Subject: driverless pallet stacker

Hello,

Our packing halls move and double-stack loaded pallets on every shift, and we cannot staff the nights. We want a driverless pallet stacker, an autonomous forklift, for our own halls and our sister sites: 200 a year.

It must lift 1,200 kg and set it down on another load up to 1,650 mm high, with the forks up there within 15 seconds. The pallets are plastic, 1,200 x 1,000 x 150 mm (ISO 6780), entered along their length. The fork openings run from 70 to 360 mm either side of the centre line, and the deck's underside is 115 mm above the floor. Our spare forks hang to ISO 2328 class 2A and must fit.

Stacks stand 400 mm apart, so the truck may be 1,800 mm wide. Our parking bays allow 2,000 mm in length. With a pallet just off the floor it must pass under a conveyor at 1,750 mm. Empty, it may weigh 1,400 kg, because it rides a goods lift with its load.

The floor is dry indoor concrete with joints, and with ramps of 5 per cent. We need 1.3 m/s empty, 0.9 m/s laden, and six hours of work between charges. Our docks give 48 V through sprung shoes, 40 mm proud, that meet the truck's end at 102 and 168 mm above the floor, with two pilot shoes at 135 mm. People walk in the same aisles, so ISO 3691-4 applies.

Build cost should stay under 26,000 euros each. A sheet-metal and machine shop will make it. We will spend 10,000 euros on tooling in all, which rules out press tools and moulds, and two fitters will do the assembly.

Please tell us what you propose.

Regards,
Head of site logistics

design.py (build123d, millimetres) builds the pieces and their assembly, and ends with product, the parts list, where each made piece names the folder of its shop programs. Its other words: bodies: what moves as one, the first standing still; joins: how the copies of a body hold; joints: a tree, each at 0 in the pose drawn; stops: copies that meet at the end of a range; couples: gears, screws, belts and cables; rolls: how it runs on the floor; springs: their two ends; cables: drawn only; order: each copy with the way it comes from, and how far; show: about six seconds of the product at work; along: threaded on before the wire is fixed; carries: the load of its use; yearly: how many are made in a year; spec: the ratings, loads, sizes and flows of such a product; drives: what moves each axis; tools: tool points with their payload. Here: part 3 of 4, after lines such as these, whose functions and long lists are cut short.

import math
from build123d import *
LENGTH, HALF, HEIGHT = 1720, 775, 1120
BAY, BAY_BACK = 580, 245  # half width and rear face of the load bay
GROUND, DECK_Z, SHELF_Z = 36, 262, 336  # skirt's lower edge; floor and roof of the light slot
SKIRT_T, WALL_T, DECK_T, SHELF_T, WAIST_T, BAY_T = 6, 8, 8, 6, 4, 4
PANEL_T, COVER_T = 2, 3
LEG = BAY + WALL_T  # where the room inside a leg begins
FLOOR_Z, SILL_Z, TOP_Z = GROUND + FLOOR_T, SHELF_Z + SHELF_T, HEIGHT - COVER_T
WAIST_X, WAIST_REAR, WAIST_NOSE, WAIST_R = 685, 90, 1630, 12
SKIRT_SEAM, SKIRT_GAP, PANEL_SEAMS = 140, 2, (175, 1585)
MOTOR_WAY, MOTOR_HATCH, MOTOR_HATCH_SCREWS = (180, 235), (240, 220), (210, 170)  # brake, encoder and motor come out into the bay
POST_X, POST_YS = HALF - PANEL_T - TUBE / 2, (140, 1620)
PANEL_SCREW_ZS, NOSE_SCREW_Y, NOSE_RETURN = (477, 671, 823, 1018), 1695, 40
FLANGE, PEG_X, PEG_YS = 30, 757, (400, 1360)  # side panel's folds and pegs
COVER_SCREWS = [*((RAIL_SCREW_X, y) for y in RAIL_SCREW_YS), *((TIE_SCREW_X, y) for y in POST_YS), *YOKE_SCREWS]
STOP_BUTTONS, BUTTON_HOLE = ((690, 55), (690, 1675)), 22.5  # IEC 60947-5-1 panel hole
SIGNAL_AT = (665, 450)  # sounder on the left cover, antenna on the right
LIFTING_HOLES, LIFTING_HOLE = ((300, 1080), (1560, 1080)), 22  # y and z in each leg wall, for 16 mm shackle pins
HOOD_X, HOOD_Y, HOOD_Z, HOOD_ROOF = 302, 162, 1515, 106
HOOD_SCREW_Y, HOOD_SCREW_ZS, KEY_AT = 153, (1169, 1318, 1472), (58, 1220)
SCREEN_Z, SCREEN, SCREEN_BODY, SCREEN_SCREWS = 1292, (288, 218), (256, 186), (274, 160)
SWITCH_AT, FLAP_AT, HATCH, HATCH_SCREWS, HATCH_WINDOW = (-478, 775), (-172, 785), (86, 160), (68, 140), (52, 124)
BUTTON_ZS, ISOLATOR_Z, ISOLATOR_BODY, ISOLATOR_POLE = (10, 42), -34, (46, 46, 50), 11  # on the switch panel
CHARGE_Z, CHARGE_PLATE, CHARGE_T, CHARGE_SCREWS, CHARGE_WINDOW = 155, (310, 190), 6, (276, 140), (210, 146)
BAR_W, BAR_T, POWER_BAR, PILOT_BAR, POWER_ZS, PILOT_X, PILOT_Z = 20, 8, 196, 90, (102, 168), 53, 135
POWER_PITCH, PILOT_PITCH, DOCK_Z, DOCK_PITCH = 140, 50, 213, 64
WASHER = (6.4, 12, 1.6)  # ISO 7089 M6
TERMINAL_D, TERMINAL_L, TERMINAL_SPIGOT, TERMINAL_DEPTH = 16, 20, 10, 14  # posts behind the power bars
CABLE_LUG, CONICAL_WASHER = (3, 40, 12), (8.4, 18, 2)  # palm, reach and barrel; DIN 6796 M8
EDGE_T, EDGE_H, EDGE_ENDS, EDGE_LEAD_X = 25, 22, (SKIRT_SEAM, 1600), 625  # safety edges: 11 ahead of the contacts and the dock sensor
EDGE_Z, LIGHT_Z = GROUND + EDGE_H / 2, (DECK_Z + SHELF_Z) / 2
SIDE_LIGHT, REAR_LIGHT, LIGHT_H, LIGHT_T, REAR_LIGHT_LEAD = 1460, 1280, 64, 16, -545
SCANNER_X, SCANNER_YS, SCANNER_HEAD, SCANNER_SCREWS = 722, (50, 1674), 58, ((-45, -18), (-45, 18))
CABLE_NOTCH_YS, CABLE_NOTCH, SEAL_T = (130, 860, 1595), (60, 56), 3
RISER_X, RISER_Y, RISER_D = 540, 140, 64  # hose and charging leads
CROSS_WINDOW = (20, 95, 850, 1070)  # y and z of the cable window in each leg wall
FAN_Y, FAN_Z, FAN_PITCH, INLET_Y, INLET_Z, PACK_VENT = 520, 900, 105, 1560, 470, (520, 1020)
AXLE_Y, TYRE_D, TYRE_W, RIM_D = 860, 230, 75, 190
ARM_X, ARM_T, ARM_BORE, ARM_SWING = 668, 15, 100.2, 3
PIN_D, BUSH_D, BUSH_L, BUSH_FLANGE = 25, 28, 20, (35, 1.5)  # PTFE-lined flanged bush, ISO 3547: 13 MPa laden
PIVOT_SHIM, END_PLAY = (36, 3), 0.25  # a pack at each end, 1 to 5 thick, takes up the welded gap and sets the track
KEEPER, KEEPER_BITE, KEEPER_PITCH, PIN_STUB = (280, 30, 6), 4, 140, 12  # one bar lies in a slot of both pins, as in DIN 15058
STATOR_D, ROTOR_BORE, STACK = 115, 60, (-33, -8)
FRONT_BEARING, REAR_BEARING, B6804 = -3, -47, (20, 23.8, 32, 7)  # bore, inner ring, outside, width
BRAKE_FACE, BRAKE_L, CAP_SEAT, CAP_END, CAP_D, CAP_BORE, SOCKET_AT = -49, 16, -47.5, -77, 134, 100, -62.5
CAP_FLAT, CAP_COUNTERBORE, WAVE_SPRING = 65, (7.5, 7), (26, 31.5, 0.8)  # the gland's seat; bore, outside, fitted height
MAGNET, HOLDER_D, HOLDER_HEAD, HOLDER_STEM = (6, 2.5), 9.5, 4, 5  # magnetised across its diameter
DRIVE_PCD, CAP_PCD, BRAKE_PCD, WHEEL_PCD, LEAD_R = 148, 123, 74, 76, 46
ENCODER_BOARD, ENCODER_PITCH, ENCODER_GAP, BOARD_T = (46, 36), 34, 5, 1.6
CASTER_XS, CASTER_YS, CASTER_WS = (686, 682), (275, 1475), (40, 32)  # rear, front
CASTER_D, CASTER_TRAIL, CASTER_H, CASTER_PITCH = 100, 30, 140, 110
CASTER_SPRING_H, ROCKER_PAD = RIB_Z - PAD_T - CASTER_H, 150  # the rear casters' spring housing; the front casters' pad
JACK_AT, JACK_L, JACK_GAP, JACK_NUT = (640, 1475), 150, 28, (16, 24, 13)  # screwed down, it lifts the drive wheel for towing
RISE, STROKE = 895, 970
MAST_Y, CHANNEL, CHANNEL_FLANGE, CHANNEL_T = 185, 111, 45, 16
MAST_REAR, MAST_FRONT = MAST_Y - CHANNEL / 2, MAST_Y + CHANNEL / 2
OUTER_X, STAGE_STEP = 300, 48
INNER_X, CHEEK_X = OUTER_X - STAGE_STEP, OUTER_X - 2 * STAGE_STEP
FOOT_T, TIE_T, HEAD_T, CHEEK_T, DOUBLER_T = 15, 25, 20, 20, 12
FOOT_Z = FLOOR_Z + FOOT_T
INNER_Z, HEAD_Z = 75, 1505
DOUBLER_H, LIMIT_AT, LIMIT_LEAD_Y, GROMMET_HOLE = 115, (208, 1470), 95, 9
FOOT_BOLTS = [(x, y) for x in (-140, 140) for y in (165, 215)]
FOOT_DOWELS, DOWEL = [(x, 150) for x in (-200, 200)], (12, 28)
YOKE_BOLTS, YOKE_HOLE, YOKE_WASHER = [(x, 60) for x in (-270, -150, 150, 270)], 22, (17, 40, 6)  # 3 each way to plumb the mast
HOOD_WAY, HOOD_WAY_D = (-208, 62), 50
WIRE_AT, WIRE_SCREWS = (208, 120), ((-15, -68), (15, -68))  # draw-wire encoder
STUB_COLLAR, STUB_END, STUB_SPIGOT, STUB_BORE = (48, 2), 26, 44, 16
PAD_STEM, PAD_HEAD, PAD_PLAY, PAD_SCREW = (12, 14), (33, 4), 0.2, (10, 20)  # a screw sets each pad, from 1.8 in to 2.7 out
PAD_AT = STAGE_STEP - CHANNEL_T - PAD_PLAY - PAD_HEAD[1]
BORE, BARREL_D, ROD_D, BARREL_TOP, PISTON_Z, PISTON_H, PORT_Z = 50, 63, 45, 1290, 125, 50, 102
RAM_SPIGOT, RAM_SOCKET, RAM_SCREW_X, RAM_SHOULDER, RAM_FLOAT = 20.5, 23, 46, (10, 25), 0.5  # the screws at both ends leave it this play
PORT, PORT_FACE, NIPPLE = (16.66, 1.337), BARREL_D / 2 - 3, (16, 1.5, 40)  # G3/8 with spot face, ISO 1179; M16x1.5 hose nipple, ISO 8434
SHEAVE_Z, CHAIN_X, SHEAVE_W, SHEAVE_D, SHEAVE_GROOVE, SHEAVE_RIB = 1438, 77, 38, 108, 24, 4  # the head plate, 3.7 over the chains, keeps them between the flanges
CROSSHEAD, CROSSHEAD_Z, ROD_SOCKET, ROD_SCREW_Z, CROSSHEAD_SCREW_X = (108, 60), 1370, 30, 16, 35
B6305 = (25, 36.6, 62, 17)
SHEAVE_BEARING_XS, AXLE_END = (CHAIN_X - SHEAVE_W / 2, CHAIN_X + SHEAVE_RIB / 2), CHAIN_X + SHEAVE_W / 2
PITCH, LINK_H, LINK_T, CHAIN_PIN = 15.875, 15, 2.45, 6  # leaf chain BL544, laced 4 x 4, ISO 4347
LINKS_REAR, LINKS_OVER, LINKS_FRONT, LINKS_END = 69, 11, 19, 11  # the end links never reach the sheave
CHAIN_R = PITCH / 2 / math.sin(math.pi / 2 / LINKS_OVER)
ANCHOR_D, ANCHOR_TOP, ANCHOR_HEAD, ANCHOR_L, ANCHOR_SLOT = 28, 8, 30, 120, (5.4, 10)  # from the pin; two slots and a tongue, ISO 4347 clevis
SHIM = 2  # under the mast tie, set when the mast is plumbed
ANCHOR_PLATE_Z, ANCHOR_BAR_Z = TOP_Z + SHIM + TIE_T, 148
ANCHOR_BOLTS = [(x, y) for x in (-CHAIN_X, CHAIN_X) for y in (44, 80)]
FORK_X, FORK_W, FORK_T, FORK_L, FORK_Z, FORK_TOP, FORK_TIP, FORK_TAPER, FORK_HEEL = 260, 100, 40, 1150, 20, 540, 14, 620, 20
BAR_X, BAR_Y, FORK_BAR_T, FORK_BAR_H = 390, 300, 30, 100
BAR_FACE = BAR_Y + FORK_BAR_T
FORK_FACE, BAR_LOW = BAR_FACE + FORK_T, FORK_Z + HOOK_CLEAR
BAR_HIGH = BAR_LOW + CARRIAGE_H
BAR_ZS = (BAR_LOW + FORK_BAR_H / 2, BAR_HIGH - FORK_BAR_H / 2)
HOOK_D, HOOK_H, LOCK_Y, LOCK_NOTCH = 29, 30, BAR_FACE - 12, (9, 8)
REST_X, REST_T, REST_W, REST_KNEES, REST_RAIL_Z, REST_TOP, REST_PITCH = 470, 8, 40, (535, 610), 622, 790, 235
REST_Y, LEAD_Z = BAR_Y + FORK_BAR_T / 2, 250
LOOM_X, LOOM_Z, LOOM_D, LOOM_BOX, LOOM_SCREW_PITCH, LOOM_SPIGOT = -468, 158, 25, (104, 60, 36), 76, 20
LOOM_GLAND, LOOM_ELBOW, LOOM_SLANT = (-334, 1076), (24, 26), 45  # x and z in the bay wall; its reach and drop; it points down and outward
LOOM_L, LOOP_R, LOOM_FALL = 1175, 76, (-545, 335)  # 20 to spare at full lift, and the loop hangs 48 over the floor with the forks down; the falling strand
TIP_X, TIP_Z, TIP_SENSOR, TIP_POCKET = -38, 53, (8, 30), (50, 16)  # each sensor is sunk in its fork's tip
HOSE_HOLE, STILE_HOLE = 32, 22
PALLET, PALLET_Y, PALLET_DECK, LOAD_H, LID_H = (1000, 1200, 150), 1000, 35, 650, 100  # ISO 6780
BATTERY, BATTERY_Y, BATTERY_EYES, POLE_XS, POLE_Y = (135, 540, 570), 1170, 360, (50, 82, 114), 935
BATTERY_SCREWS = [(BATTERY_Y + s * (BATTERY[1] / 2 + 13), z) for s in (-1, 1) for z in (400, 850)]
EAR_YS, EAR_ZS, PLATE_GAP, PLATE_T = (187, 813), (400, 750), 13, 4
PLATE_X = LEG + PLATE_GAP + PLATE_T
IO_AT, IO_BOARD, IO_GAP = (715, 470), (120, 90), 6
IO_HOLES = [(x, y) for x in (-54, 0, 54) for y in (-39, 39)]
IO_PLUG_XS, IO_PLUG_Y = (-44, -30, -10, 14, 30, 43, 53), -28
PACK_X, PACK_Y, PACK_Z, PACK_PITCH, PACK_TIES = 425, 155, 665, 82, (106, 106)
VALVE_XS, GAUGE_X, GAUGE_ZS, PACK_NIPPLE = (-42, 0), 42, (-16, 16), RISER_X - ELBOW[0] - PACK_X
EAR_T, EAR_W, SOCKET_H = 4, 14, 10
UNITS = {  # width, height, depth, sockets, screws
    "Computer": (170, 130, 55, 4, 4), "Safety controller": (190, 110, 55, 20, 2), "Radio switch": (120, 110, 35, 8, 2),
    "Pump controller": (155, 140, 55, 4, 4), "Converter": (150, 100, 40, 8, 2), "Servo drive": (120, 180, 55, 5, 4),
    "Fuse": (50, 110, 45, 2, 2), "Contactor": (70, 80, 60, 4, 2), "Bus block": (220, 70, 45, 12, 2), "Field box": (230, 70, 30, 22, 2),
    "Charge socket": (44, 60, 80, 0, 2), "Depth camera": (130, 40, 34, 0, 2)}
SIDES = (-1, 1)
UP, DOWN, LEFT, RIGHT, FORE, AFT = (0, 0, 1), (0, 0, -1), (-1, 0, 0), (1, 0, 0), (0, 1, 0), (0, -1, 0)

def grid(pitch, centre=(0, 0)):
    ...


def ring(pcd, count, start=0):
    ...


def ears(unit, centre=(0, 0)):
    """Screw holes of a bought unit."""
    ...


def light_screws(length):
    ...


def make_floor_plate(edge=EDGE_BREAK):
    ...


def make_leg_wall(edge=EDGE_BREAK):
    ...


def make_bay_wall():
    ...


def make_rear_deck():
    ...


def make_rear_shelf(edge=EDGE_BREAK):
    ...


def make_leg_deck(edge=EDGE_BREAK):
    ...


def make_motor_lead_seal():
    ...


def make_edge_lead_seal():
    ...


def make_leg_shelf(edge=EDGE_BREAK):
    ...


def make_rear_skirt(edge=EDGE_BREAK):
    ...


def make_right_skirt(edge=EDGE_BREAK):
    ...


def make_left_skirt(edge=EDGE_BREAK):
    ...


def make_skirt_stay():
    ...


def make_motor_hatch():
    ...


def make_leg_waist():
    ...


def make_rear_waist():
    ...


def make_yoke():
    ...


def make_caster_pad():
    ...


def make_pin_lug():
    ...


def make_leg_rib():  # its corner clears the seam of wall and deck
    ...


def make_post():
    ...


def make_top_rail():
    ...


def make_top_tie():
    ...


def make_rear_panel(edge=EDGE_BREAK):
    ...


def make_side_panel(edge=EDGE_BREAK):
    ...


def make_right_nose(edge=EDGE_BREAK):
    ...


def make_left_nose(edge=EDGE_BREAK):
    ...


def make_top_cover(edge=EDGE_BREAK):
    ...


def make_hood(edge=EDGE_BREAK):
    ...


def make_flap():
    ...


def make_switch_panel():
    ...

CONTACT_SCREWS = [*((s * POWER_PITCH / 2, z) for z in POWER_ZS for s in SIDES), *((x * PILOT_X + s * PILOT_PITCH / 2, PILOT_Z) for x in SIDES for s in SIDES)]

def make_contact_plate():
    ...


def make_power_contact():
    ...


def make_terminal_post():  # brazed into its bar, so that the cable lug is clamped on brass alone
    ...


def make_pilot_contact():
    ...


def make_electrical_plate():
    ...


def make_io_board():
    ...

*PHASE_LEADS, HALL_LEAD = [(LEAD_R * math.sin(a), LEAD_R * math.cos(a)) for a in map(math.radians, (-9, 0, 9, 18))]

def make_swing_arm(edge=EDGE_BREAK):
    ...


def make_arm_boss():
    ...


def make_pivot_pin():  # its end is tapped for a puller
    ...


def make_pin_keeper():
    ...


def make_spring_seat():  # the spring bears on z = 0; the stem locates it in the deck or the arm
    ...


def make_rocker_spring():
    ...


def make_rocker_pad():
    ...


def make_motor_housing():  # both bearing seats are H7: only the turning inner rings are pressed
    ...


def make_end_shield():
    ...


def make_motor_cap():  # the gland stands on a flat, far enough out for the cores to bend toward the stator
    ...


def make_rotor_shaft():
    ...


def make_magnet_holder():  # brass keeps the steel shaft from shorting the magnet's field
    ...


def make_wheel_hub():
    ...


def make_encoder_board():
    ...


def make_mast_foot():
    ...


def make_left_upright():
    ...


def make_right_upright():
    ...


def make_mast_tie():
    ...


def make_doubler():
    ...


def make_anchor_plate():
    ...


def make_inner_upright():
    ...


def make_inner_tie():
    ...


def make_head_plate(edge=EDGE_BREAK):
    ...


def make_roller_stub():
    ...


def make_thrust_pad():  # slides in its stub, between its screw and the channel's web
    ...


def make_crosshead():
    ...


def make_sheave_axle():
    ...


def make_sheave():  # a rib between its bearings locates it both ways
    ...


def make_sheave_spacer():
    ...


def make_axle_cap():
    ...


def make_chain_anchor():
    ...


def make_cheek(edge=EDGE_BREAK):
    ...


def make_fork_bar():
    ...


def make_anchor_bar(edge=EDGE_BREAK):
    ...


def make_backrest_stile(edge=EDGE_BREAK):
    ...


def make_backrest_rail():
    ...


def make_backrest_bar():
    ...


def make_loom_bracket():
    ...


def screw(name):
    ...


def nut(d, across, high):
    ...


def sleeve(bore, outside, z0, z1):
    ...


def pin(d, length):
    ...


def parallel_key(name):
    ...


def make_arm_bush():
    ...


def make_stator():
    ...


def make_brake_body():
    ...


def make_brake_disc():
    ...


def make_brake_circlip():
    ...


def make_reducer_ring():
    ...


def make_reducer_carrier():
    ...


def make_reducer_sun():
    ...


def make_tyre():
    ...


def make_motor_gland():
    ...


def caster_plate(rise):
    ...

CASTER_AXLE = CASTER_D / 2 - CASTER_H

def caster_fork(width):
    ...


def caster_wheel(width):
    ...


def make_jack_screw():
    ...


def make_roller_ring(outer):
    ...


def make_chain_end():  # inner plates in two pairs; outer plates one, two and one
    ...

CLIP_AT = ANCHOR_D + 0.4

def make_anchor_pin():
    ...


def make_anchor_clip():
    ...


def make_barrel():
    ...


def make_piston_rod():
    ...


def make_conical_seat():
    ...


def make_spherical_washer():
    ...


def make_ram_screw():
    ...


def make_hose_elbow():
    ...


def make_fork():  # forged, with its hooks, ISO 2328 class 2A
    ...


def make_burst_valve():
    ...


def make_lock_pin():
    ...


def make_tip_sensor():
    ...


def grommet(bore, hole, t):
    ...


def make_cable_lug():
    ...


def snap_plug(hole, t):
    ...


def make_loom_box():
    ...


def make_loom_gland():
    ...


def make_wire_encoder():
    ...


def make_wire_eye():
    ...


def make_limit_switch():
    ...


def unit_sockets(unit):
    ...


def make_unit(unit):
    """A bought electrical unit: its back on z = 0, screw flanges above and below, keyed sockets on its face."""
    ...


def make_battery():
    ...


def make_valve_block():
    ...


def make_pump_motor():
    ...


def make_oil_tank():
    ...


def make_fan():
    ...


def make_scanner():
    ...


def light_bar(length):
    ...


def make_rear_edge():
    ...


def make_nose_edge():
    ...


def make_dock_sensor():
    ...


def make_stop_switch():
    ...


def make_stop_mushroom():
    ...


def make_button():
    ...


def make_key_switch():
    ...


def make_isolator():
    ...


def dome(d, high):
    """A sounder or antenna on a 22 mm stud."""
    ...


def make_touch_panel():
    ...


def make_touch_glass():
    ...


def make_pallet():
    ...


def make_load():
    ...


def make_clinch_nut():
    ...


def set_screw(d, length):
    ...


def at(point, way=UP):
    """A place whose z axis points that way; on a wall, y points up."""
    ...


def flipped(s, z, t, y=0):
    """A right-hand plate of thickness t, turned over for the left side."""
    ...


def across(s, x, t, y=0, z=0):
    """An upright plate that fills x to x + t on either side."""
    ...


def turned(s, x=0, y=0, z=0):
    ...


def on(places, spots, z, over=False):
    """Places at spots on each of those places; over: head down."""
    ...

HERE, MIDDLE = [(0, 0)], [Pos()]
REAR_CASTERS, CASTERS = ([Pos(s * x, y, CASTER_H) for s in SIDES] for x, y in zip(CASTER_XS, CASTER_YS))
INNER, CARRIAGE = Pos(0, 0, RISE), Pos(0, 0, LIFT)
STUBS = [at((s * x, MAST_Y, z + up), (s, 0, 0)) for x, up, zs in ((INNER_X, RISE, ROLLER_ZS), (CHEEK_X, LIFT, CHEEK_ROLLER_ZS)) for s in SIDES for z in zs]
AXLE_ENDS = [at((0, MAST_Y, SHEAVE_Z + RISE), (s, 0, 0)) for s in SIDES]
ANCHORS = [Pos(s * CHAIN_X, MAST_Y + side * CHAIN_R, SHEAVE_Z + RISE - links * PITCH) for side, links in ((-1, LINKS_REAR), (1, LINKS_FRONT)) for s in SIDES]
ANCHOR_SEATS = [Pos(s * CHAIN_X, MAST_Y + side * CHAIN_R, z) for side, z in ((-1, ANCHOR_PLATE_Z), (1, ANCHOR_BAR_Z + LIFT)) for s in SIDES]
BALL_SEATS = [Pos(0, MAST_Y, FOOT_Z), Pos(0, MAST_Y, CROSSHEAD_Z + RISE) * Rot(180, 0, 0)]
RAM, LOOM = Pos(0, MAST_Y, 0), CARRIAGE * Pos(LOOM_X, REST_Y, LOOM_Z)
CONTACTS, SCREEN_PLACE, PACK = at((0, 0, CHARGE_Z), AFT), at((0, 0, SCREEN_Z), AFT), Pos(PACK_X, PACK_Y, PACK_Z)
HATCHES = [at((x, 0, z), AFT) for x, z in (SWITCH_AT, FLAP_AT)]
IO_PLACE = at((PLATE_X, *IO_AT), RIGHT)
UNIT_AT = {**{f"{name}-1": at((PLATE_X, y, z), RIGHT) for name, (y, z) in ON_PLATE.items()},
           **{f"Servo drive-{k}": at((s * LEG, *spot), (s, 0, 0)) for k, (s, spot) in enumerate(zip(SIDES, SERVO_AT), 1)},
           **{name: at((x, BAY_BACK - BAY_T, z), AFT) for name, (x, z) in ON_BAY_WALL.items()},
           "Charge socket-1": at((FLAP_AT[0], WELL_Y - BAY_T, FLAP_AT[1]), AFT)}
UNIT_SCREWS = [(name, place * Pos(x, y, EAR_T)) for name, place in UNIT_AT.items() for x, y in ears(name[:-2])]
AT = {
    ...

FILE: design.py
    "Caster plate": CASTERS, "Caster fork": CASTERS, "Caster wheel": [c * at((0, -CASTER_TRAIL, CASTER_AXLE), (s, 0, 0)) for c in CASTERS for s in SIDES],
    "Rear caster plate": REAR_CASTERS, "Rear caster fork": REAR_CASTERS,
    "Rear caster wheel": [c * at((0, -CASTER_TRAIL, CASTER_AXLE), (s, 0, 0)) for c in REAR_CASTERS for s in SIDES],
    "Caster screw": [place for casters, z in ((CASTERS, 0), (REAR_CASTERS, CASTER_SPRING_H)) for place in on(casters, grid((CASTER_PITCH, CASTER_PITCH)), z - 8, True)],
    # outer mast and ram
    "Mast foot": [Pos(0, 0, FLOOR_Z)], "Left upright": [Pos(-OUTER_X, MAST_Y, FOOT_Z)], "Right upright": [Pos(OUTER_X, MAST_Y, FOOT_Z) * Rot(0, 0, 180)],
    "Mast shim": on(MIDDLE, YOKE_BOLTS, TOP_Z), "Mast tie": [Pos(0, 0, TOP_Z + SHIM)], "Doubler": [across(s, OUTER_X, DOUBLER_T) for s in SIDES], "Anchor plate": [Pos(0, 0, ANCHOR_PLATE_Z)],
    "Foot bolt": on(MIDDLE, FOOT_BOLTS, FOOT_Z), "Foot dowel": on(MIDDLE, FOOT_DOWELS, GROUND + 2), "Yoke washer": on(MIDDLE, YOKE_BOLTS, ANCHOR_PLATE_Z),
    "Yoke bolt": on(MIDDLE, YOKE_BOLTS, ANCHOR_PLATE_Z + YOKE_WASHER[2]), "Anchor plate bolt": on(MIDDLE, ANCHOR_BOLTS, ANCHOR_PLATE_Z + TIE_T),
    "Limit switch": [at((s * (OUTER_X + DOUBLER_T), *LIMIT_AT), (s, 0, 0)) for s in SIDES],
    "Wire encoder": [Pos(*WIRE_AT, ANCHOR_PLATE_Z)], "Wire encoder screw": on([Pos(*WIRE_AT, ANCHOR_PLATE_Z)], WIRE_SCREWS, 4),
    "Wire eye": on([INNER], [WIRE_AT], HEAD_Z, True),
    "Barrel": [RAM], "Piston rod": [INNER * RAM], "Conical seat": BALL_SEATS, "Spherical washer": BALL_SEATS,
    "Ram screw": on([RAM], [(s * RAM_SCREW_X, 0) for s in SIDES], FOOT_Z), "Burst valve": [at((0, MAST_Y - PORT_FACE, PORT_Z), AFT)],
    "Hose elbow": [at((0, MAST_Y - PORT_FACE - NIPPLE[2], PORT_Z), AFT), at((PACK_X + PACK_NIPPLE, RISER_Y, PACK_Z), RIGHT) * Rot(0, 0, -90)],
    # inner mast
    "Inner upright": [INNER * Pos(s * INNER_X, MAST_Y, INNER_Z) * Rot(0, 0, 90 + 90 * s) for s in SIDES],
    "Inner tie": [INNER * Pos(0, MAST_REAR, 0)], "Head plate": [INNER * Pos(0, 0, HEAD_Z)],
    "Roller stub": STUBS, "Roller inner": on(STUBS, HERE, STUB_COLLAR[1]), "Roller outer": on(STUBS, HERE, STUB_COLLAR[1]), "Thrust pad": on(STUBS, HERE, PAD_AT),
    "Pad screw": on(STUBS, HERE, PAD_AT - PAD_STEM[1] - PAD_SCREW[1], True),

    "Crosshead": on([INNER * RAM], HERE, CROSSHEAD_Z), "Crosshead screw": on([INNER * RAM], [(s * CROSSHEAD_SCREW_X, 0) for s in SIDES], HEAD_Z + HEAD_T),
    "Rod screw": [INNER * at((0, MAST_Y - CROSSHEAD[1] / 2, CROSSHEAD_Z + ROD_SCREW_Z), AFT)],
    "Sheave axle": AXLE_ENDS[1:], "Sheave": on(AXLE_ENDS, HERE, CHAIN_X), "Sheave spacer": [end * Pos(0, 0, z - SHEAVE_RIB) for z in SHEAVE_BEARING_XS for end in AXLE_ENDS],
    **dict.fromkeys(("Sheave bearing inner", "Sheave bearing outer"), [end * Pos(0, 0, z) for end in AXLE_ENDS for z in SHEAVE_BEARING_XS]),
    "Axle cap": on(AXLE_ENDS, HERE, AXLE_END), "Axle screw": on(AXLE_ENDS, HERE, AXLE_END + 5),
    "Chain end": ANCHORS, "Chain anchor": ANCHORS,
    "Anchor pin": [a * at((s * ANCHOR_D / 2, 0, 0), (-s, 0, 0)) for a, s in zip(ANCHORS, SIDES * 2)],
    "Anchor nut": on(ANCHOR_SEATS, HERE, 0, True), "Upper lock nut": on(ANCHOR_SEATS, HERE, TIE_T), "Lower lock nut": on(ANCHOR_SEATS, HERE, -14.8, True),
    # carriage
    "Cheek": [CARRIAGE * across(s, CHEEK_X - CHEEK_T, CHEEK_T) for s in SIDES], "Anchor bar": [CARRIAGE * Pos(0, 0, ANCHOR_BAR_Z)],
    "Fork bar": [CARRIAGE * Pos(0, REST_Y, z) * Rot(0, turn, 0) for z, turn in zip(BAR_ZS, (180, 0))],
    "Fork": [CARRIAGE * Pos(s * FORK_X, 0, 0) for s in SIDES],
    "Lock pin": on([CARRIAGE], [(s * FORK_X, LOCK_Y) for s in SIDES], BAR_HIGH + HOOK_H),
    "Backrest stile": [CARRIAGE * turned(s, 0, REST_Y) for s in SIDES], "Backrest rail": [CARRIAGE * Pos(0, REST_Y, z) for z in (REST_RAIL_Z, REST_TOP - REST_T)],
    "Backrest bar": on([CARRIAGE], [(k * REST_PITCH, REST_Y) for k in (-1, 0, 1)], REST_RAIL_Z + REST_T),
    "Backrest screw": [CARRIAGE * at((s * (BAR_X + REST_T), REST_Y, z), (s, 0, 0)) for s in SIDES for z in BAR_ZS],
    "Loom bracket": [LOOM], "Loom box": on([LOOM], HERE, REST_T), "Loom box screw": on([LOOM], [(s * LOOM_SCREW_PITCH / 2, 0) for s in SIDES], 0, True),
    "Loom gland": [at((LOOM_GLAND[0], BAY_BACK, LOOM_GLAND[1]), FORE) * Rot(0, 0, LOOM_SLANT)], "Wall plug": [at((s * BAY, *spot), (-s, 0, 0)) for s in SIDES for spot in LIFTING_HOLES],
    "Depth camera": [CARRIAGE * at((0, BAR_FACE, BAR_ZS[0]), FORE)],
    "Tip sensor": [CARRIAGE * at((s * FORK_X + TIP_X, FORK_FACE + FORK_L - 1, TIP_Z), FORE) for s in SIDES],
    "Hose bush": [Pos(RISER_X, RISER_Y, SILL_Z)], "Stile grommet": [CARRIAGE * at((-BAR_X - REST_T, REST_Y, LEAD_Z), LEFT)],
    "Motor lead seal": [flipped(s, DECK_Z - DECK_T - SEAL_T, SEAL_T, CABLE_NOTCH_YS[1]) for s in SIDES],
    "Edge lead seal": [flipped(s, DECK_Z - DECK_T - SEAL_T, SEAL_T, y) for s in SIDES for y in CABLE_NOTCH_YS[::2]],
    "Pallet": [CARRIAGE * Pos(0, PALLET_Y, FORK_Z + FORK_T + PALLET_DECK - PALLET[2])], "Load": [CARRIAGE * Pos(0, PALLET_Y, FORK_Z + FORK_T + PALLET_DECK)],
    # electrics and hydraulics
    **{unit: [place for name, place in UNIT_AT.items() if name[:-2] == unit] for unit in UNITS if unit != "Depth camera"},
    "Unit screw": [place for _, place in UNIT_SCREWS],
    "Battery": [Pos(-LEG, 0, SILL_Z)], "Battery screw": [at((-LEG - EAR_T, *spot), LEFT) for spot in BATTERY_SCREWS],
    "Electrical plate": [Pos(PLATE_X, 0, 0)], "Plate spacer": [at((LEG, y, z), RIGHT) for y in EAR_YS for z in EAR_ZS],
    "Plate screw": [at((PLATE_X, y, z), RIGHT) for y in EAR_YS for z in EAR_ZS],
    "IO board": on([IO_PLACE], HERE, IO_GAP), "Board spacer": on([IO_PLACE], IO_HOLES, 0), "Board screw": on([IO_PLACE], IO_HOLES, IO_GAP + BOARD_T),
    **dict.fromkeys(("Valve block", "Pump motor", "Oil tank"), [PACK]), "Pack tie screw": on([PACK], grid(PACK_TIES), 45),
    "Pack screw": [at((PACK_X + s * PACK_PITCH / 2, BAY_BACK, PACK_Z), FORE) for s in SIDES],
    "Fan": [at((s * LEG, FAN_Y, FAN_Z), (s, 0, 0)) for s in SIDES],
    "Scanner": [turned(s, SCANNER_X, y, SILL_Z) for s, y in zip(SIDES, SCANNER_YS)],
    "Blanking plug": [Pos(-s * SCANNER_X, y, SILL_Z) for s, y in zip(SIDES, SCANNER_YS)], "Grommet": [at((s * HOOD_X, LIMIT_LEAD_Y, LIMIT_AT[1]), (s, 0, 0)) for s in SIDES],
    "Side light": [at((s * WAIST_X, (WAIST_REAR + WAIST_NOSE) / 2, LIGHT_Z), (s, 0, 0)) for s in SIDES], "Rear light": [at((0, WAIST_REAR, LIGHT_Z), AFT)],
    "Rear safety edge": [Pos(0, 0, EDGE_Z)], "Nose safety edge": [flipped(s, EDGE_Z, 0) for s in SIDES],
    "Contact plate": [CONTACTS], "Contact plate washer": on([CONTACTS], grid(CHARGE_SCREWS), CHARGE_T),
    "Contact plate screw": on([CONTACTS], grid(CHARGE_SCREWS), CHARGE_T + WASHER[2]),
    "Power contact": on([CONTACTS], [(0, z - CHARGE_Z) for z in POWER_ZS], CHARGE_T),
    "Pilot contact": on([CONTACTS], [(s * PILOT_X, PILOT_Z - CHARGE_Z) for s in SIDES], CHARGE_T),
    **{kind: on([CONTACTS], [(0, z - CHARGE_Z) for z in POWER_ZS], CHARGE_T - depth, depth > 0) for kind, depth in (
        ("Terminal post", 0), ("Cable lug", TERMINAL_L), ("Terminal washer", TERMINAL_L + CABLE_LUG[0]), ("Terminal screw", TERMINAL_L + CABLE_LUG[0] + CONICAL_WASHER[2]))},
    **{kind: on([CONTACTS], [(x, z - CHARGE_Z) for x, z in CONTACT_SCREWS], lift, True) for kind, lift in (("Contact washer", 0), ("Contact screw", -WASHER[2]))},
    "Dock sensor": on([CONTACTS], [(0, DOCK_Z - CHARGE_Z)], CHARGE_T), "Dock screw": on([CONTACTS], [(s * DOCK_PITCH / 2, DOCK_Z - CHARGE_Z) for s in SIDES], 0, True),
    # covers
    **dict.fromkeys(("Rear panel", "Left nose", "Right nose"), [Pos(0, 0, SILL_Z)]),
    "Side panel": [turned(s, 0, sum(PANEL_SEAMS) / 2, SILL_Z) for s in SIDES], "Peg screw": [Pos(s * PEG_X, y, SILL_Z) for s in SIDES for y in PEG_YS],
    "Panel screw": [at((s * HALF, y, z), (s, 0, 0)) for s in SIDES for y in POST_YS for z in PANEL_SCREW_ZS],
    "Nose screw": [at((s * (BAY - PANEL_T), NOSE_SCREW_Y, z), (-s, 0, 0)) for s in SIDES for z in PANEL_SCREW_ZS[::3]],
    "Top cover": [flipped(s, TOP_Z, COVER_T) for s in SIDES], "Cover screw": [Pos(s * x, y, HEIGHT) for s in SIDES for x, y in COVER_SCREWS],
    **dict.fromkeys(("Stop switch", "Stop mushroom"), [Pos(s * x, y, HEIGHT) for s in SIDES for x, y in STOP_BUTTONS]),
    "Hood": MIDDLE, "Hood screw": [at((s * HOOD_X, HOOD_SCREW_Y, z), (s, 0, 0)) for s in SIDES for z in HOOD_SCREW_ZS],
    "Touch panel": [SCREEN_PLACE], "Touch glass": [SCREEN_PLACE], "Screen screw": on([SCREEN_PLACE], grid(SCREEN_SCREWS), -PANEL_T, True),
    "Key switch": [at((-HOOD_X, *KEY_AT), LEFT)], "Switch panel": HATCHES[:1], "Flap": HATCHES[1:],
    "Button": on(HATCHES[:1], [(0, z) for z in BUTTON_ZS], PANEL_T), "Isolator": on(HATCHES[:1], [(0, ISOLATOR_Z)], 0),
    **{kind: [Pos(s * SIGNAL_AT[0], SIGNAL_AT[1], HEIGHT)] for kind, s in zip(("Sounder", "Antenna"), SIDES)},
    "Hatch screw": on(HATCHES, grid(HATCH_SCREWS), PANEL_T), "Clinch nut": on(HATCHES, grid(HATCH_SCREWS), -PANEL_T, True)}
AT["Button nut"] = [*on(AT["Stop switch"] + AT["Sounder"] + AT["Antenna"], HERE, -COVER_T, True), *on(AT["Button"] + AT["Key switch"], HERE, -PANEL_T, True),
                    *on(AT["Isolator"], HERE, PANEL_T)]
AT["Anchor clip"] = on(AT["Anchor pin"], HERE, CLIP_AT + 0.02)
AT["Keeper screw"] = on(AT["Pin keeper"], [(s * KEEPER_PITCH / 2, 0) for s in SIDES], KEEPER[2])
AT["Motor hatch screw"] = on(AT["Motor hatch"], grid(MOTOR_HATCH_SCREWS), COVER_T)
AT["Limit switch nut"] = AT["Limit switch"]
AT["Camera screw"] = on(AT["Depth camera"], ears("Depth camera"), EAR_T)
AT["Fan screw"] = on(AT["Fan"], grid((FAN_PITCH, FAN_PITCH)), 38)
AT["Scanner screw"] = on(AT["Scanner"], SCANNER_SCREWS, 4)
AT["Light screw"] = [s for name, length in (("Side light", SIDE_LIGHT), ("Rear light", REAR_LIGHT)) for s in on(AT[name], [(x, 0) for x in light_screws(length)], LIGHT_T)]


def copies(name, shape=None):
    shape = shape or screw(name)
    return [place * shape for place in AT[name]]


if __name__ == "__main__":
    assembly = Compound(children=[
        *copies("Floor plate", make_floor_plate()),  # Floor plate
        *copies("Leg wall", make_leg_wall()),  # Leg wall
        *copies("Bay wall", make_bay_wall()),  # Bay wall
        *copies("Rear deck", make_rear_deck()),  # Rear deck
        *copies("Rear shelf", make_rear_shelf()),  # Rear shelf
        *copies("Rear waist", make_rear_waist()),  # Rear waist
        *copies("Yoke", make_yoke()),  # Yoke
        *copies("Leg deck", make_leg_deck()),  # Leg deck
        *copies("Leg shelf", make_leg_shelf()),  # Leg shelf
        *copies("Leg waist", make_leg_waist()),  # Leg waist
        *copies("Rear skirt", make_rear_skirt()),  # Rear skirt
        *copies("Left skirt", make_left_skirt()),  # Left skirt
        *copies("Right skirt", make_right_skirt()),  # Right skirt
        *copies("Caster pad", make_caster_pad()),  # Caster pad
        *copies("Pin lug", make_pin_lug()),  # Pin lug
        *copies("Leg rib", make_leg_rib()),  # Leg rib
        *copies("Skirt stay", make_skirt_stay()),  # Skirt stay
        *copies("Skirt screw"),  # Skirt screw
        *copies("Motor hatch", make_motor_hatch()),  # Motor hatch
        *copies("Motor hatch screw"),  # Motor hatch screw
        *copies("Jack nut", nut(*JACK_NUT)),  # Jack nut
        *copies("Jack screw", make_jack_screw()),  # Jack screw
        *copies("Post", make_post()),  # Post
        *copies("Top rail", make_top_rail()),  # Top rail
        *copies("Top tie", make_top_tie()),  # Top tie
        *copies("Swing arm", make_swing_arm()),  # Swing arm
        *copies("Arm boss", make_arm_boss()),  # Arm boss
        *copies("Arm bush", make_arm_bush()),  # Arm bush
        *copies("Pivot pin", make_pivot_pin()),  # Pivot pin
        *copies("Pivot shim", sleeve(PIN_D + 0.1, PIVOT_SHIM[0], 0, PIVOT_SHIM[1])),  # Pivot shim
        *copies("Pin keeper", make_pin_keeper()),  # Pin keeper
        *copies("Keeper screw"),  # Keeper screw
        *copies("Spring seat", make_spring_seat()),  # Spring seat
        *copies("Rocker spring", make_rocker_spring()),  # Rocker spring
        *copies("Rocker pad", make_rocker_pad()),  # Rocker pad
        *copies("Wave spring", sleeve(*WAVE_SPRING[:2], 0, WAVE_SPRING[2])),  # Wave spring
        *copies("Motor housing", make_motor_housing()),  # Motor housing
        *copies("End shield", make_end_shield()),  # End shield
        *copies("Motor cap", make_motor_cap()),  # Motor cap
        *copies("Rotor shaft", make_rotor_shaft()),  # Rotor shaft
        *copies("Sun key", parallel_key("Sun key")),  # Sun key
        *copies("Brake key", parallel_key("Brake key")),  # Brake key
        *copies("Stator", make_stator()),  # Stator
        *copies("Magnet rotor", sleeve(ROTOR_BORE, 73.6, *STACK)),  # Magnet rotor
        *copies("Brake body", make_brake_body()),  # Brake body
        *copies("Brake disc", make_brake_disc()),  # Brake disc
        *copies("Brake circlip", make_brake_circlip()),  # Brake circlip
        *copies("Reducer ring", make_reducer_ring()),  # Reducer ring
        *copies("Reducer carrier", make_reducer_carrier()),  # Reducer carrier
        *copies("Reducer sun", make_reducer_sun()),  # Reducer sun
        *copies("Wheel hub", make_wheel_hub()),  # Wheel hub
        *copies("Tyre", make_tyre()),  # Tyre
        *copies("Rotor bearing inner", sleeve(*B6804[:2], 0, B6804[3])),  # Rotor bearing inner
        *copies("Rotor bearing outer", sleeve(B6804[1] + 0.06, B6804[2], 0, B6804[3])),  # Rotor bearing outer
        *copies("Magnet holder", make_magnet_holder()),  # Magnet holder
        *copies("Encoder magnet", pin(*MAGNET)),  # Encoder magnet
        *copies("Encoder board", make_encoder_board()),  # Encoder board
        *copies("Encoder spacer", sleeve(3.2, 6, 0, ENCODER_GAP)),  # Encoder spacer
        *copies("Encoder screw"),  # Encoder screw
        *copies("Brake screw"),  # Brake screw
        *copies("Cap screw"),  # Cap screw
        *copies("Drive screw"),  # Drive screw
        *copies("Wheel screw"),  # Wheel screw
        *copies("Motor gland", make_motor_gland()),  # Motor gland
        *copies("Caster plate", caster_plate(0)),  # Caster plate
        *copies("Rear caster plate", caster_plate(CASTER_SPRING_H)),  # Rear caster plate
        *copies("Caster fork", caster_fork(CASTER_WS[1])),  # Caster fork
        *copies("Rear caster fork", caster_fork(CASTER_WS[0])),  # Rear caster fork
        *copies("Caster wheel", caster_wheel(CASTER_WS[1])),  # Caster wheel
        *copies("Rear caster wheel", caster_wheel(CASTER_WS[0])),  # Rear caster wheel
        *copies("Caster screw"),  # Caster screw
        *copies("Mast foot", make_mast_foot()),  # Mast foot
        *copies("Left upright", make_left_upright()),  # Left upright
        *copies("Right upright", make_right_upright()),  # Right upright
        *copies("Mast shim", sleeve(17, 40, 0, SHIM)),  # Mast shim
        *copies("Mast tie", make_mast_tie()),  # Mast tie
        *copies("Doubler", make_doubler()),  # Doubler
        *copies("Anchor plate", make_anchor_plate()),  # Anchor plate
        *copies("Foot bolt"),  # Foot bolt
        *copies("Foot dowel", pin(*DOWEL)),  # Foot dowel
        *copies("Yoke washer", sleeve(*YOKE_WASHER[:2], 0, YOKE_WASHER[2])),  # Yoke washer
        *copies("Yoke bolt"),  # Yoke bolt
        *copies("Anchor plate bolt"),  # Anchor plate bolt
        *copies("Limit switch", make_limit_switch()),  # Limit switch
        *copies("Wire encoder", make_wire_encoder()),  # Wire encoder
        *copies("Wire encoder screw"),  # Wire encoder screw
        *copies("Wire eye", make_wire_eye()),  # Wire eye
        *copies("Conical seat", make_conical_seat()),  # Conical seat
        *copies("Spherical washer", make_spherical_washer()),  # Spherical washer
        *copies("Barrel", make_barrel()),  # Barrel
        *copies("Ram screw", make_ram_screw()),  # Ram screw
        *copies("Burst valve", make_burst_valve()),  # Burst valve
        *copies("Piston rod", make_piston_rod()),  # Piston rod
        *copies("Inner upright", make_inner_upright()),  # Inner upright
        *copies("Inner tie", make_inner_tie()),  # Inner tie
        *copies("Head plate", make_head_plate()),  # Head plate
        *copies("Roller stub", make_roller_stub()),  # Roller stub
        *copies("Roller inner", make_roller_ring(outer=False)),  # Roller inner
        *copies("Roller outer", make_roller_ring(outer=True)),  # Roller outer
        *copies("Thrust pad", make_thrust_pad()),  # Thrust pad
        *copies("Pad screw", set_screw(*PAD_SCREW)),  # Pad screw
        *copies("Crosshead", make_crosshead()),  # Crosshead
        *copies("Crosshead screw"),  # Crosshead screw
        *copies("Rod screw"),  # Rod screw
        *copies("Sheave axle", make_sheave_axle()),  # Sheave axle
        *copies("Sheave", make_sheave()),  # Sheave
        *copies("Sheave spacer", make_sheave_spacer()),  # Sheave spacer
        *copies("Sheave bearing inner", sleeve(*B6305[:2], 0, B6305[3])),  # Sheave bearing inner
        *copies("Sheave bearing outer", sleeve(B6305[1] + 0.06, B6305[2], 0, B6305[3])),  # Sheave bearing outer
        *copies("Axle cap", make_axle_cap()),  # Axle cap
        *copies("Axle screw"),  # Axle screw
        *copies("Chain end", make_chain_end()),  # Chain end
        *copies("Chain anchor", make_chain_anchor()),  # Chain anchor
        *copies("Anchor pin", make_anchor_pin()),  # Anchor pin
        *copies("Anchor nut", nut(16, 24, 14.8)),  # Anchor nut
        *copies("Upper lock nut", nut(16, 24, 8)),  # Upper lock nut
        *copies("Lower lock nut", nut(16, 24, 8)),  # Lower lock nut
        *copies("Cheek", make_cheek()),  # Cheek
        *copies("Anchor bar", make_anchor_bar()),  # Anchor bar
        *copies("Fork bar", make_fork_bar()),  # Fork bar
        *copies("Fork", make_fork()),  # Fork
        *copies("Lock pin", make_lock_pin()),  # Lock pin
        *copies("Backrest stile", make_backrest_stile()),  # Backrest stile
        *copies("Backrest rail", make_backrest_rail()),  # Backrest rail
        *copies("Backrest bar", make_backrest_bar()),  # Backrest bar
        *copies("Backrest screw"),  # Backrest screw
        *copies("Loom bracket", make_loom_bracket()),  # Loom bracket
        *copies("Loom box", make_loom_box()),  # Loom box
        *copies("Loom box screw"),  # Loom box screw
        *copies("Loom gland", make_loom_gland()),  # Loom gland
        *copies("Wall plug", snap_plug(LIFTING_HOLE, WALL_T)),  # Wall plug
        *copies("Depth camera", make_unit("Depth camera")),  # Depth camera
        *copies("Tip sensor", make_tip_sensor()),  # Tip sensor
        *copies("Stile grommet", grommet(15, STILE_HOLE, REST_T)),  # Stile grommet
        *copies("Hose bush", grommet(RISER_D - 8, RISER_D, SILL_Z - DECK_Z + DECK_T)),  # Hose bush
        *copies("Hose elbow", make_hose_elbow()),  # Hose elbow
        *copies("Motor lead seal", make_motor_lead_seal()),  # Motor lead seal
        *copies("Edge lead seal", make_edge_lead_seal()),  # Edge lead seal
        *copies("Pallet", make_pallet()),  # Pallet
        *copies("Load", make_load()),  # Load
        *copies("Computer", make_unit("Computer")),  # Computer
        *copies("Safety controller", make_unit("Safety controller")),  # Safety controller
        *copies("Radio switch", make_unit("Radio switch")),  # Radio switch
        *copies("Pump controller", make_unit("Pump controller")),  # Pump controller
        *copies("Converter", make_unit("Converter")),  # Converter
        *copies("Servo drive", make_unit("Servo drive")),  # Servo drive
        *copies("Fuse", make_unit("Fuse")),  # Fuse
        *copies("Contactor", make_unit("Contactor")),  # Contactor
        *copies("Bus block", make_unit("Bus block")),  # Bus block
        *copies("Field box", make_unit("Field box")),  # Field box
        *copies("Charge socket", make_unit("Charge socket")),  # Charge socket
        *copies("Isolator", make_isolator()),  # Isolator
        *copies("Sounder", dome(30, 6)),  # Sounder
        *copies("Antenna", dome(60, 24)),  # Antenna
        *copies("Unit screw"),  # Unit screw
        *copies("Battery", make_battery()),  # Battery
        *copies("Battery screw"),  # Battery screw
        *copies("Electrical plate", make_electrical_plate()),  # Electrical plate
        *copies("Plate spacer", sleeve(8.4, 18, 0, PLATE_GAP)),  # Plate spacer
        *copies("Plate screw"),  # Plate screw
        *copies("IO board", make_io_board()),  # IO board
        *copies("Board spacer", sleeve(3.2, 6, 0, IO_GAP)),  # Board spacer
        *copies("Board screw"),  # Board screw
        *copies("Valve block", make_valve_block()),  # Valve block
        *copies("Pump motor", make_pump_motor()),  # Pump motor
        *copies("Oil tank", make_oil_tank()),  # Oil tank
        *copies("Pack tie screw"),  # Pack tie screw
        *copies("Pack screw"),  # Pack screw
        *copies("Fan", make_fan()),  # Fan
        *copies("Scanner", make_scanner()),  # Scanner
        *copies("Blanking plug", snap_plug(SCANNER_HEAD + 4, SHELF_T)),  # Blanking plug
        *copies("Grommet", grommet(4.2, GROMMET_HOLE, PANEL_T)),  # Grommet
        *copies("Side light", light_bar(SIDE_LIGHT)),  # Side light
        *copies("Rear light", light_bar(REAR_LIGHT)),  # Rear light
        *copies("Rear safety edge", make_rear_edge()),  # Rear safety edge
        *copies("Nose safety edge", make_nose_edge()),  # Nose safety edge
        *copies("Contact plate", make_contact_plate()),  # Contact plate
        *copies("Contact plate washer", sleeve(*WASHER[:2], 0, WASHER[2])),  # Contact plate washer
        *copies("Contact plate screw"),  # Contact plate screw
        *copies("Power contact", make_power_contact()),  # Power contact
        *copies("Terminal post", make_terminal_post()),  # Terminal post
        *copies("Cable lug", make_cable_lug()),  # Cable lug
        *copies("Terminal washer", sleeve(*CONICAL_WASHER[:2], 0, CONICAL_WASHER[2])),  # Terminal washer
        *copies("Terminal screw"),  # Terminal screw
        *copies("Pilot contact", make_pilot_contact()),  # Pilot contact
        *copies("Contact washer", sleeve(*WASHER[:2], 0, WASHER[2])),  # Contact washer
        *copies("Contact screw"),  # Contact screw
        *copies("Dock sensor", make_dock_sensor()),  # Dock sensor
        *copies("Dock screw"),  # Dock screw
        *copies("Rear panel", make_rear_panel()),  # Rear panel
        *copies("Left nose", make_left_nose()),  # Left nose
        *copies("Right nose", make_right_nose()),  # Right nose
        *copies("Side panel", make_side_panel()),  # Side panel
        *copies("Peg screw"),  # Peg screw
        *copies("Panel screw"),  # Panel screw
        *copies("Nose screw"),  # Nose screw
        *copies("Top cover", make_top_cover()),  # Top cover
        *copies("Cover screw"),  # Cover screw
        *copies("Stop switch", make_stop_switch()),  # Stop switch
        *copies("Stop mushroom", make_stop_mushroom()),  # Stop mushroom
        *copies("Hood", make_hood()),  # Hood
        *copies("Hood screw"),  # Hood screw
        *copies("Touch panel", make_touch_panel()),  # Touch panel
        *copies("Touch glass", make_touch_glass()),  # Touch glass
        *copies("Screen screw"),  # Screen screw
        *copies("Key switch", make_key_switch()),  # Key switch
        *copies("Switch panel", make_switch_panel()),  # Switch panel
        *copies("Flap", make_flap()),  # Flap
        *copies("Button", make_button()),  # Button
        *copies("Hatch screw"),  # Hatch screw
        *copies("Clinch nut", make_clinch_nut()),  # Clinch nut
        *copies("Button nut", nut(22, 26, 5)),  # Button nut
        *copies("Anchor clip", make_anchor_clip()),  # Anchor clip
        *copies("Limit switch nut", nut(12, 18, 6)),  # Limit switch nut
        *copies("Camera screw"),  # Camera screw
        *copies("Fan screw"),  # Fan screw
        *copies("Scanner screw"),  # Scanner screw
        *copies("Light screw"),  # Light screw
    ])


# ================================================================ cables but for the loom
def socket(place, point, way=UP):
    """Where a cable plugs in, and the way it leaves."""
    return (place * Pos(point)).position, (place * Pos(way)).position - place.position


def port(name, k):
    return socket(UNIT_AT[name], (*unit_sockets(name[:-2])[k], UNITS[name[:-2]][2] + SOCKET_H))


def plug(name, k, point, way=UP):
    return socket(AT[name][k - 1], point, way)


def lead(d, finish, start, end, *moves, body="frame", end_body=None, radius=None):
    """A cable from socket to socket by straight moves, bent at three diameters and a little more."""
    radius = radius or 3.2 * d
    path = [start[0], start[0] + start[1] * (radius + 4)]
    for move in moves:
        path.append(Vector(*(move.get(axis, value) for axis, value in zip("xyz", path[-1]))))
    path += [end[0] + end[1] * (radius + 4), end[0]]
    path = [p for p, before in zip(path, [None, *path]) if before is None or (p - before).length > 0.5]
    ways = [(b - a).normalized() for a, b in zip(path, path[1:])]
    through = [(path[0], ways[0])]
    for corner, before, after in zip(path[1:], ways, ways[1:]):
        reach = radius * math.tan(math.radians(before.get_angle(after)) / 2)
        if reach > 1.5:
            through += [(corner - before * reach, before), (corner + after * reach, after)]
    through = [a for a, b in zip(through, [None, *through]) if b is None or (a[0] - b[0]).length > 2]
    points = [[body, [round(v, 1) for v in p], [round(v, 3) for v in way]] for p, way in [*through, (path[-1], ways[-1])]]
    for point in points[-1:]:
        point[0] = end_body or body
    return {"d": d, "finish": finish, "through": points}


def lane(k):
    """The k-th place in the loom that crosses behind the mast: its y and z."""
    return CROSS_WINDOW[0] + 15 + 22 * (k % 3), CROSS_WINDOW[2] + 22 + 22 * (k // 3)


def from_leg(k, x):
    return dict(z=lane(k)[1]), dict(y=lane(k)[0]), dict(x=x)


def from_rear(k, x):
    return dict(y=lane(k)[0]), dict(z=lane(k)[1]), dict(x=x)


def to_port(k, name, n):
    """From a leg, along lane k, to a socket on the bay wall."""
    return port(name, n), *from_leg(k, port(name, n)[0].X)


def hood_way(k):
    return tuple(centre + offset for centre, offset in zip(HOOD_WAY, ring(26, 5)[k]))


def riser(k):
    return dict(zip("xy", (centre + offset for centre, offset in zip((-RISER_X, RISER_Y), ring(38, 6)[k]))))

def chain_run(x):
    """The links that bend: from the mast's anchor, over the sheave, down to the carriage."""
    z = SHEAVE_Z + RISE
    over = [["inner mast", [x, round(MAST_Y - CHAIN_R * math.cos(a), 1), round(z + CHAIN_R * math.sin(a), 1)], [0, round(math.sin(a), 3), round(math.cos(a), 3)]]
            for a in map(math.radians, range(0, 181, 45))]
    rear, front = ([x, round(MAST_Y + s * CHAIN_R, 1), round(z - (links - LINKS_END) * PITCH, 1)] for s, links in zip(SIDES, (LINKS_REAR, LINKS_FRONT)))
    return {"d": 11, "finish": "steel", "through": [["frame", rear, UP], *over, ["carriage", front, DOWN]]}


def io_plug(k):
    return socket(IO_PLACE, (IO_PLUG_XS[k], IO_PLUG_Y, BOARD_T + IO_GAP + 9))


RED, BLACK, GREY, ORANGE, YELLOW, GREEN = (f"{colour} rubber" for colour in ("red", "black", "grey", "orange", "yellow", "green"))
BUS, FIELD, SAFETY, RADIO, PC, DCDC, PUMP = "Bus block-1", "Field box-1", "Safety controller-1", "Radio switch-1", "Computer-1", "Converter-1", "Pump controller-1"
SERVOS = ("Servo drive-1", "Servo drive-2")
POLES = [plug("Battery", 1, (-x, POLE_Y, BATTERY[2] + 18)) for x in POLE_XS]
ISOLATOR = [plug("Isolator", 1, (s * ISOLATOR_POLE, 0, -ISOLATOR_BODY[2] - SOCKET_H), DOWN) for s in SIDES]
CHARGE_POLES = [plug("Charge socket", 1, (-UNITS["Charge socket"][0] / 2 - SOCKET_H, s * 14, UNITS["Charge socket"][2] / 2), LEFT) for s in SIDES]
CHARGE_PILOT = plug("Charge socket", 1, (UNITS["Charge socket"][0] / 2 + SOCKET_H, 0, UNITS["Charge socket"][2] / 2), RIGHT)
LUGS = [plug("Cable lug", k, (-CABLE_LUG[1], 0, CABLE_LUG[2] / 2), LEFT) for k in (1, 2)]
COILS = [plug("Valve block", 1, (x, -106, 19)) for x in VALVE_XS]
GAUGES = [plug("Valve block", 1, (GAUGE_X, -100, z), AFT) for z in GAUGE_ZS]
STOPS = [plug("Stop switch", k, (0, 0, -42), DOWN) for k in (1, 2, 3, 4)]
CONTACT_ENDS = [socket(place, (0, 0, 6)) for place in AT["Contact screw"]]
LOOM_END, LOOM_MOUTH = LOOM_Z + REST_T - LOOM_SPIGOT, plug("Loom gland", 1, (0, -LOOM_ELBOW[1], LOOM_ELBOW[0]), AFT)
LOOP_Z = (LOOM_END + LOOM_MOUTH[0].Z + LOOP_R * (math.pi + math.radians(LOOM_SLANT) - math.sin(math.radians(LOOM_SLANT))) - LOOM_L) / 2  # its centre, forks down
PAST_BATTERY = dict(y=760), dict(x=-POST_X, y=850), dict(y=1490), dict(x=-690, y=1555)  # under the top rail, out of the battery's way up
LEG_RUN, WELL_RUN = 690, 30  # x of the runs along a leg, y of the runs under the rear deck
GLAND_END = CAP_FLAT - 6
CAP_LEADS = [  # diameter and way of the cores under a motor cap: phases, Hall sensors, brake, encoder
    *((4.3, [((0.62 * x, GLAND_END, SOCKET_AT), AFT), ((x, y, BRAKE_FACE), UP), ((x, y, STACK[0] - 4), UP)]) for x, y in PHASE_LEADS),
    (1.5, [((4, GLAND_END, SOCKET_AT - 4), AFT), ((4, LEAD_R + 5, SOCKET_AT - 4), AFT), ((9, LEAD_R - 0.5, SOCKET_AT - 4), (1, -0.2, 0)), ((*HALL_LEAD, SOCKET_AT + 2), UP),
           ((*HALL_LEAD, STACK[0] - 4), UP)]),
    (2, [((-3, GLAND_END, SOCKET_AT - 4), AFT), ((-3, 42, SOCKET_AT), AFT)]),
    (2, [((0, GLAND_END, SOCKET_AT - 5.5), AFT), ((0, ENCODER_BOARD[1] / 2 - 1, SOCKET_AT - 5.5), AFT)])]

# Supply rails; all float, and the chassis is no conductor
#   48 V: LiFePO4 battery 150 Ah, 200 A -> fuse 200 A -> isolator on the rear switch panel -> bus block, live bar; minus straight to its bar. Leads of 35 mm2.
#   48 V switched: live bar -> main contactor 200 A (coil and mirror contact on the safety controller) -> switched bar
#     -> 63 A and 10 mm2 to each servo drive, 100 A and 16 mm2 to the pump controller. It feeds only their power stages.
#   48 V charge: contact bars -> terminal posts and lugs -> charge contactor (coil and mirror contact on the I/O board) -> 100 A -> live bar, 80 A.
#     By hand: socket behind the flap -> 63 A and 16 mm2 -> live bar, with no contactor between, so that it wakes a flat battery.
#   24 V, 16 A: live bar -> 16 A -> converter, which the key switch turns on -> computer, safety controller, radio switch, I/O board, and by the two trunks to the field box;
#     by a lead each to the servo drives' logic, and on from the right one to the pump controller's: encoders, Hall sensors, speed channels and CAN stay alive through a stop.
#   24 V stop-switched, 1 A: I/O board J7.1 -> two relay contacts in series in the safety controller -> J7.2 -> the lowering valve's coil.
# Loads and inputs
#   Wheel motors, 38 A rated, 105 A peak, with their Hall sensors; brakes, 24 V 0.6 A; encoder boards, 5 V: their own leads, phases of 6 mm2,
#     run unbroken in one sleeve from the gland to a plug on the servo drive.
#   Pump motor, 88 A: pump controller, whose two torque-off inputs have a lead of their own from the safety controller.
#   Lowering valve, 24 V 1 A: from the stop-switched rail, metered by the I/O board, which also reads the pressure sensor.
#   Holding valve, 24 V 1 A, in series with the lowering valve: both poles on outputs of the safety controller. Both valves shut without current.
#   Inputs of the safety controller, the left ones through the field box:
#     stop buttons, safety edges, limit switches, and the two-channel wire encoder, which allows only creep speed with the forks up;
#     each scanner's pair of safety outputs, in a lead of its own that also brings it 24 V and selects its field;
#     each wheel's speed and direction on two channels, encoder and Hall sensors, looped through its servo drive;
#     the slack-chain switch, which opens under 12 bar and stops lowering: the empty carriage gives 22 bar, the inner mast alone 5.
#     each by a lead of its own: the reset button, which counts on its release and alone clears a stop;
#     the main contactor's mirror contact, which must show it open before a reset is taken;
#     the charge socket's pilot loop, which a plug opens before its poles touch: with it open, drives and pump stay in torque-off and the brakes shut.
#   On a stop it shuts both valves and drops the pump's torque-off inputs at once, has the drives brake, then drops their torque-off inputs and the main contactor;
#     the spring brakes close. The limit switches stop the pump in the same way.
#     Its leads to the drives, and its trunk to the battery and the wire encoder, also carry CAN. Travel is limited to 1.0 m/s laden and 1.5 empty.
#   Light bars (green, red), sounder and fans: outputs of the I/O board. Dock sensor, pilot contacts, start button, fork tips (through the loom): its inputs, by the field box.
#   Depth camera: 24 V from the field box, through the loom. Camera, scanners' maps and antenna: radio switch, which powers none of them. Touch panel: computer.
# Ties every 150 mm, the trim on the edges of the large cable windows, and the plug in each nose edge's lead that lets its skirt come off, are left out
CABLES = [
    *(lead(10, colour, pole, port(*end), dict(y=820), dict(y=700, z=lane(k)[1]), *from_leg(k, port(*end)[0].X))
      for colour, pole, k, end in ((RED, POLES[0], 5, ("Fuse-1", 0)), (BLACK, POLES[1], 4, (BUS, 5)))),
    lead(10, RED, port("Fuse-1", 1), ISOLATOR[0]),
    lead(10, RED, ISOLATOR[1], port(BUS, 11)),
    lead(8, BLACK, CHARGE_POLES[0], port(BUS, 4), dict(x=port(BUS, 4)[0].X)),
    lead(8, RED, CHARGE_POLES[1], port(BUS, 10), dict(x=port(BUS, 10)[0].X)),
    lead(10, RED, port(BUS, 6), port("Contactor-1", 0), dict(y=135)),
    lead(10, RED, port("Contactor-1", 1), port(BUS, 7), dict(y=105), dict(x=port(BUS, 7)[0].X, z=port(BUS, 7)[0].Z)),
    lead(10, RED, port("Contactor-2", 1), port(BUS, 8), dict(x=port(BUS, 8)[0].X, z=port(BUS, 8)[0].Z)),
    lead(10, RED, LUGS[1], port("Contactor-2", 0), dict(x=-340), {**riser(0), "z": 190}, dict(z=720), dict(x=-400, y=110, z=860)),
    lead(10, BLACK, LUGS[0], port(BUS, 0), dict(x=-400), riser(3), dict(z=700)),
    lead(12, BLACK, port(BUS, 1), port(SERVOS[0], 0), *from_rear(1, -LEG_RUN - 6), dict(y=port(SERVOS[0], 0)[0].Y)),
    lead(12, BLACK, port(BUS, 2), port(SERVOS[1], 0), *from_rear(2, LEG_RUN + 6), dict(y=port(SERVOS[1], 0)[0].Y)),
    lead(14, BLACK, port(BUS, 3), port(PUMP, 0), *from_rear(10, LEG_RUN + 30), dict(y=port(PUMP, 0)[0].Y)),
    lead(8, BLACK, port(BUS, 9), port(DCDC, 0), *from_rear(8, LEG_RUN - 4), dict(y=port(DCDC, 0)[0].Y)),
    lead(14, ORANGE, port(PUMP, 1), plug("Pump motor", 1, (0, 0, 290)), *from_leg(24, PACK_X), dict(y=PACK_Y)),
    *(lead(14, ORANGE, port(servo, 1), plug("Motor gland", k, (0, 0, 26)), dict(z=400), dict(x=s * (ARM_X + SOCKET_AT), y=AXLE_Y), end_body=f"{side} arm")
      for k, (s, side, servo) in enumerate(zip(SIDES, ("left", "right"), SERVOS), 1)),
    *(lead(6, GREY, port(DCDC, k), end, dict(x=LEG_RUN + 8 * k)) for k, end in enumerate((port(PC, 0), port(SAFETY, 0), port(RADIO, 0), io_plug(0)), 1)),
    lead(6, GREY, port(DCDC, 6), port(SERVOS[0], 4), dict(x=LEG_RUN + 2), *from_leg(12, -LEG_RUN - 26), dict(y=port(SERVOS[0], 4)[0].Y), dict(z=port(SERVOS[0], 4)[0].Z)),
    lead(6, GREY, port(DCDC, 7), port(SERVOS[1], 4), dict(x=LEG_RUN + 52), dict(y=port(SERVOS[1], 4)[0].Y, z=port(SERVOS[1], 4)[0].Z)),
    lead(6, GREEN, port(PC, 1), port(RADIO, 1), dict(z=560), dict(y=port(RADIO, 1)[0].Y)),
    lead(6, GREY, port(PC, 2), io_plug(1), dict(z=575), dict(y=io_plug(1)[0].Y)),
    lead(6, GREEN, port(RADIO, 2), port(SAFETY, 1), dict(x=LEG_RUN + 30)),
    lead(7, GREEN, port(PC, 3), plug("Touch panel", 1, (-90, -SCREEN_BODY[1] / 2 + 30, -44), DOWN), *from_leg(22, hood_way(0)[0]), dict(y=hood_way(0)[1], z=1090), dict(z=1229)),
    lead(6, GREEN, port(RADIO, 3), plug("Scanner", 2, (0, 0, 70)), dict(z=760), dict(y=1560), dict(x=SCANNER_X - 12, y=SCANNER_YS[1])),
    lead(6, GREEN, port(RADIO, 4), plug("Scanner", 1, (0, 0, 70)), *from_leg(0, -SCANNER_X)),
    lead(6, YELLOW, port(SAFETY, 10), plug("Scanner", 2, (-16, 0, 70)), dict(z=775), dict(y=1560), dict(x=SCANNER_X - 22, y=SCANNER_YS[1])),
    lead(6, YELLOW, port(SAFETY, 11), plug("Scanner", 1, (-16, 0, 70)), *from_leg(15, 16 - SCANNER_X)),
    lead(5, YELLOW, port(SAFETY, 12), io_plug(6), dict(x=LEG_RUN + 12), dict(z=610), dict(y=io_plug(6)[0].Y)),
    lead(5, YELLOW, port(SAFETY, 13), COILS[1], *from_leg(4, COILS[1][0].X), dict(y=COILS[1][0].Y, z=800)),
    lead(4, YELLOW, port(SAFETY, 14), GAUGES[1], *from_leg(6, GAUGES[1][0].X)),
    lead(5, YELLOW, port(SAFETY, 15), port(PUMP, 3), dict(x=LEG_RUN + 52), dict(y=port(PUMP, 3)[0].Y, z=port(PUMP, 3)[0].Z)),
    lead(4, YELLOW, port(SAFETY, 16), CHARGE_PILOT, *from_leg(11, CHARGE_PILOT[0].X + 40), dict(y=CHARGE_PILOT[0].Y, z=CHARGE_PILOT[0].Z)),
    lead(4, YELLOW, port(SAFETY, 17), plug("Button", 2, (0, 0, -40), DOWN), *from_leg(7, SWITCH_AT[0]), dict(y=108), dict(z=SWITCH_AT[1] + BUTTON_ZS[1])),
    lead(4, YELLOW, port(SAFETY, 18), *to_port(19, "Contactor-1", 3)),
    lead(5, BLACK, port(RADIO, 6), plug("Antenna", 1, (0, 0, -30), DOWN), dict(z=980), dict(x=SIGNAL_AT[0], y=SIGNAL_AT[1])),
    lead(4, GREY, port(FIELD, 16), plug("Sounder", 1, (0, 0, -30), DOWN), *from_rear(26, -SIGNAL_AT[0]), dict(y=SIGNAL_AT[1])),
    lead(6, GREEN, port(RADIO, 5), plug("Loom gland", 1, (2.5, -2.5, -10), DOWN), *from_leg(3, LOOM_GLAND[0] - 3.5), dict(z=LOOM_GLAND[1])),
    lead(6, GREY, port(FIELD, 20), plug("Loom gland", 1, (-2.5, 2.5, -10), DOWN), dict(y=115), dict(x=LOOM_GLAND[0] + 3.5, z=LOOM_GLAND[1])),
    lead(5, YELLOW, port(SAFETY, 5), STOPS[2], dict(z=1000), dict(y=STOP_BUTTONS[0][1])),
    lead(5, YELLOW, port(SAFETY, 9), STOPS[3], dict(z=1000), dict(y=STOP_BUTTONS[1][1])),
    lead(5, YELLOW, port(SAFETY, 2), (Vector(EDGE_LEAD_X, 0, EDGE_Z), Vector(FORE)), dict(z=590), dict(y=CABLE_NOTCH_YS[0]), dict(x=EDGE_LEAD_X), dict(z=EDGE_Z)),
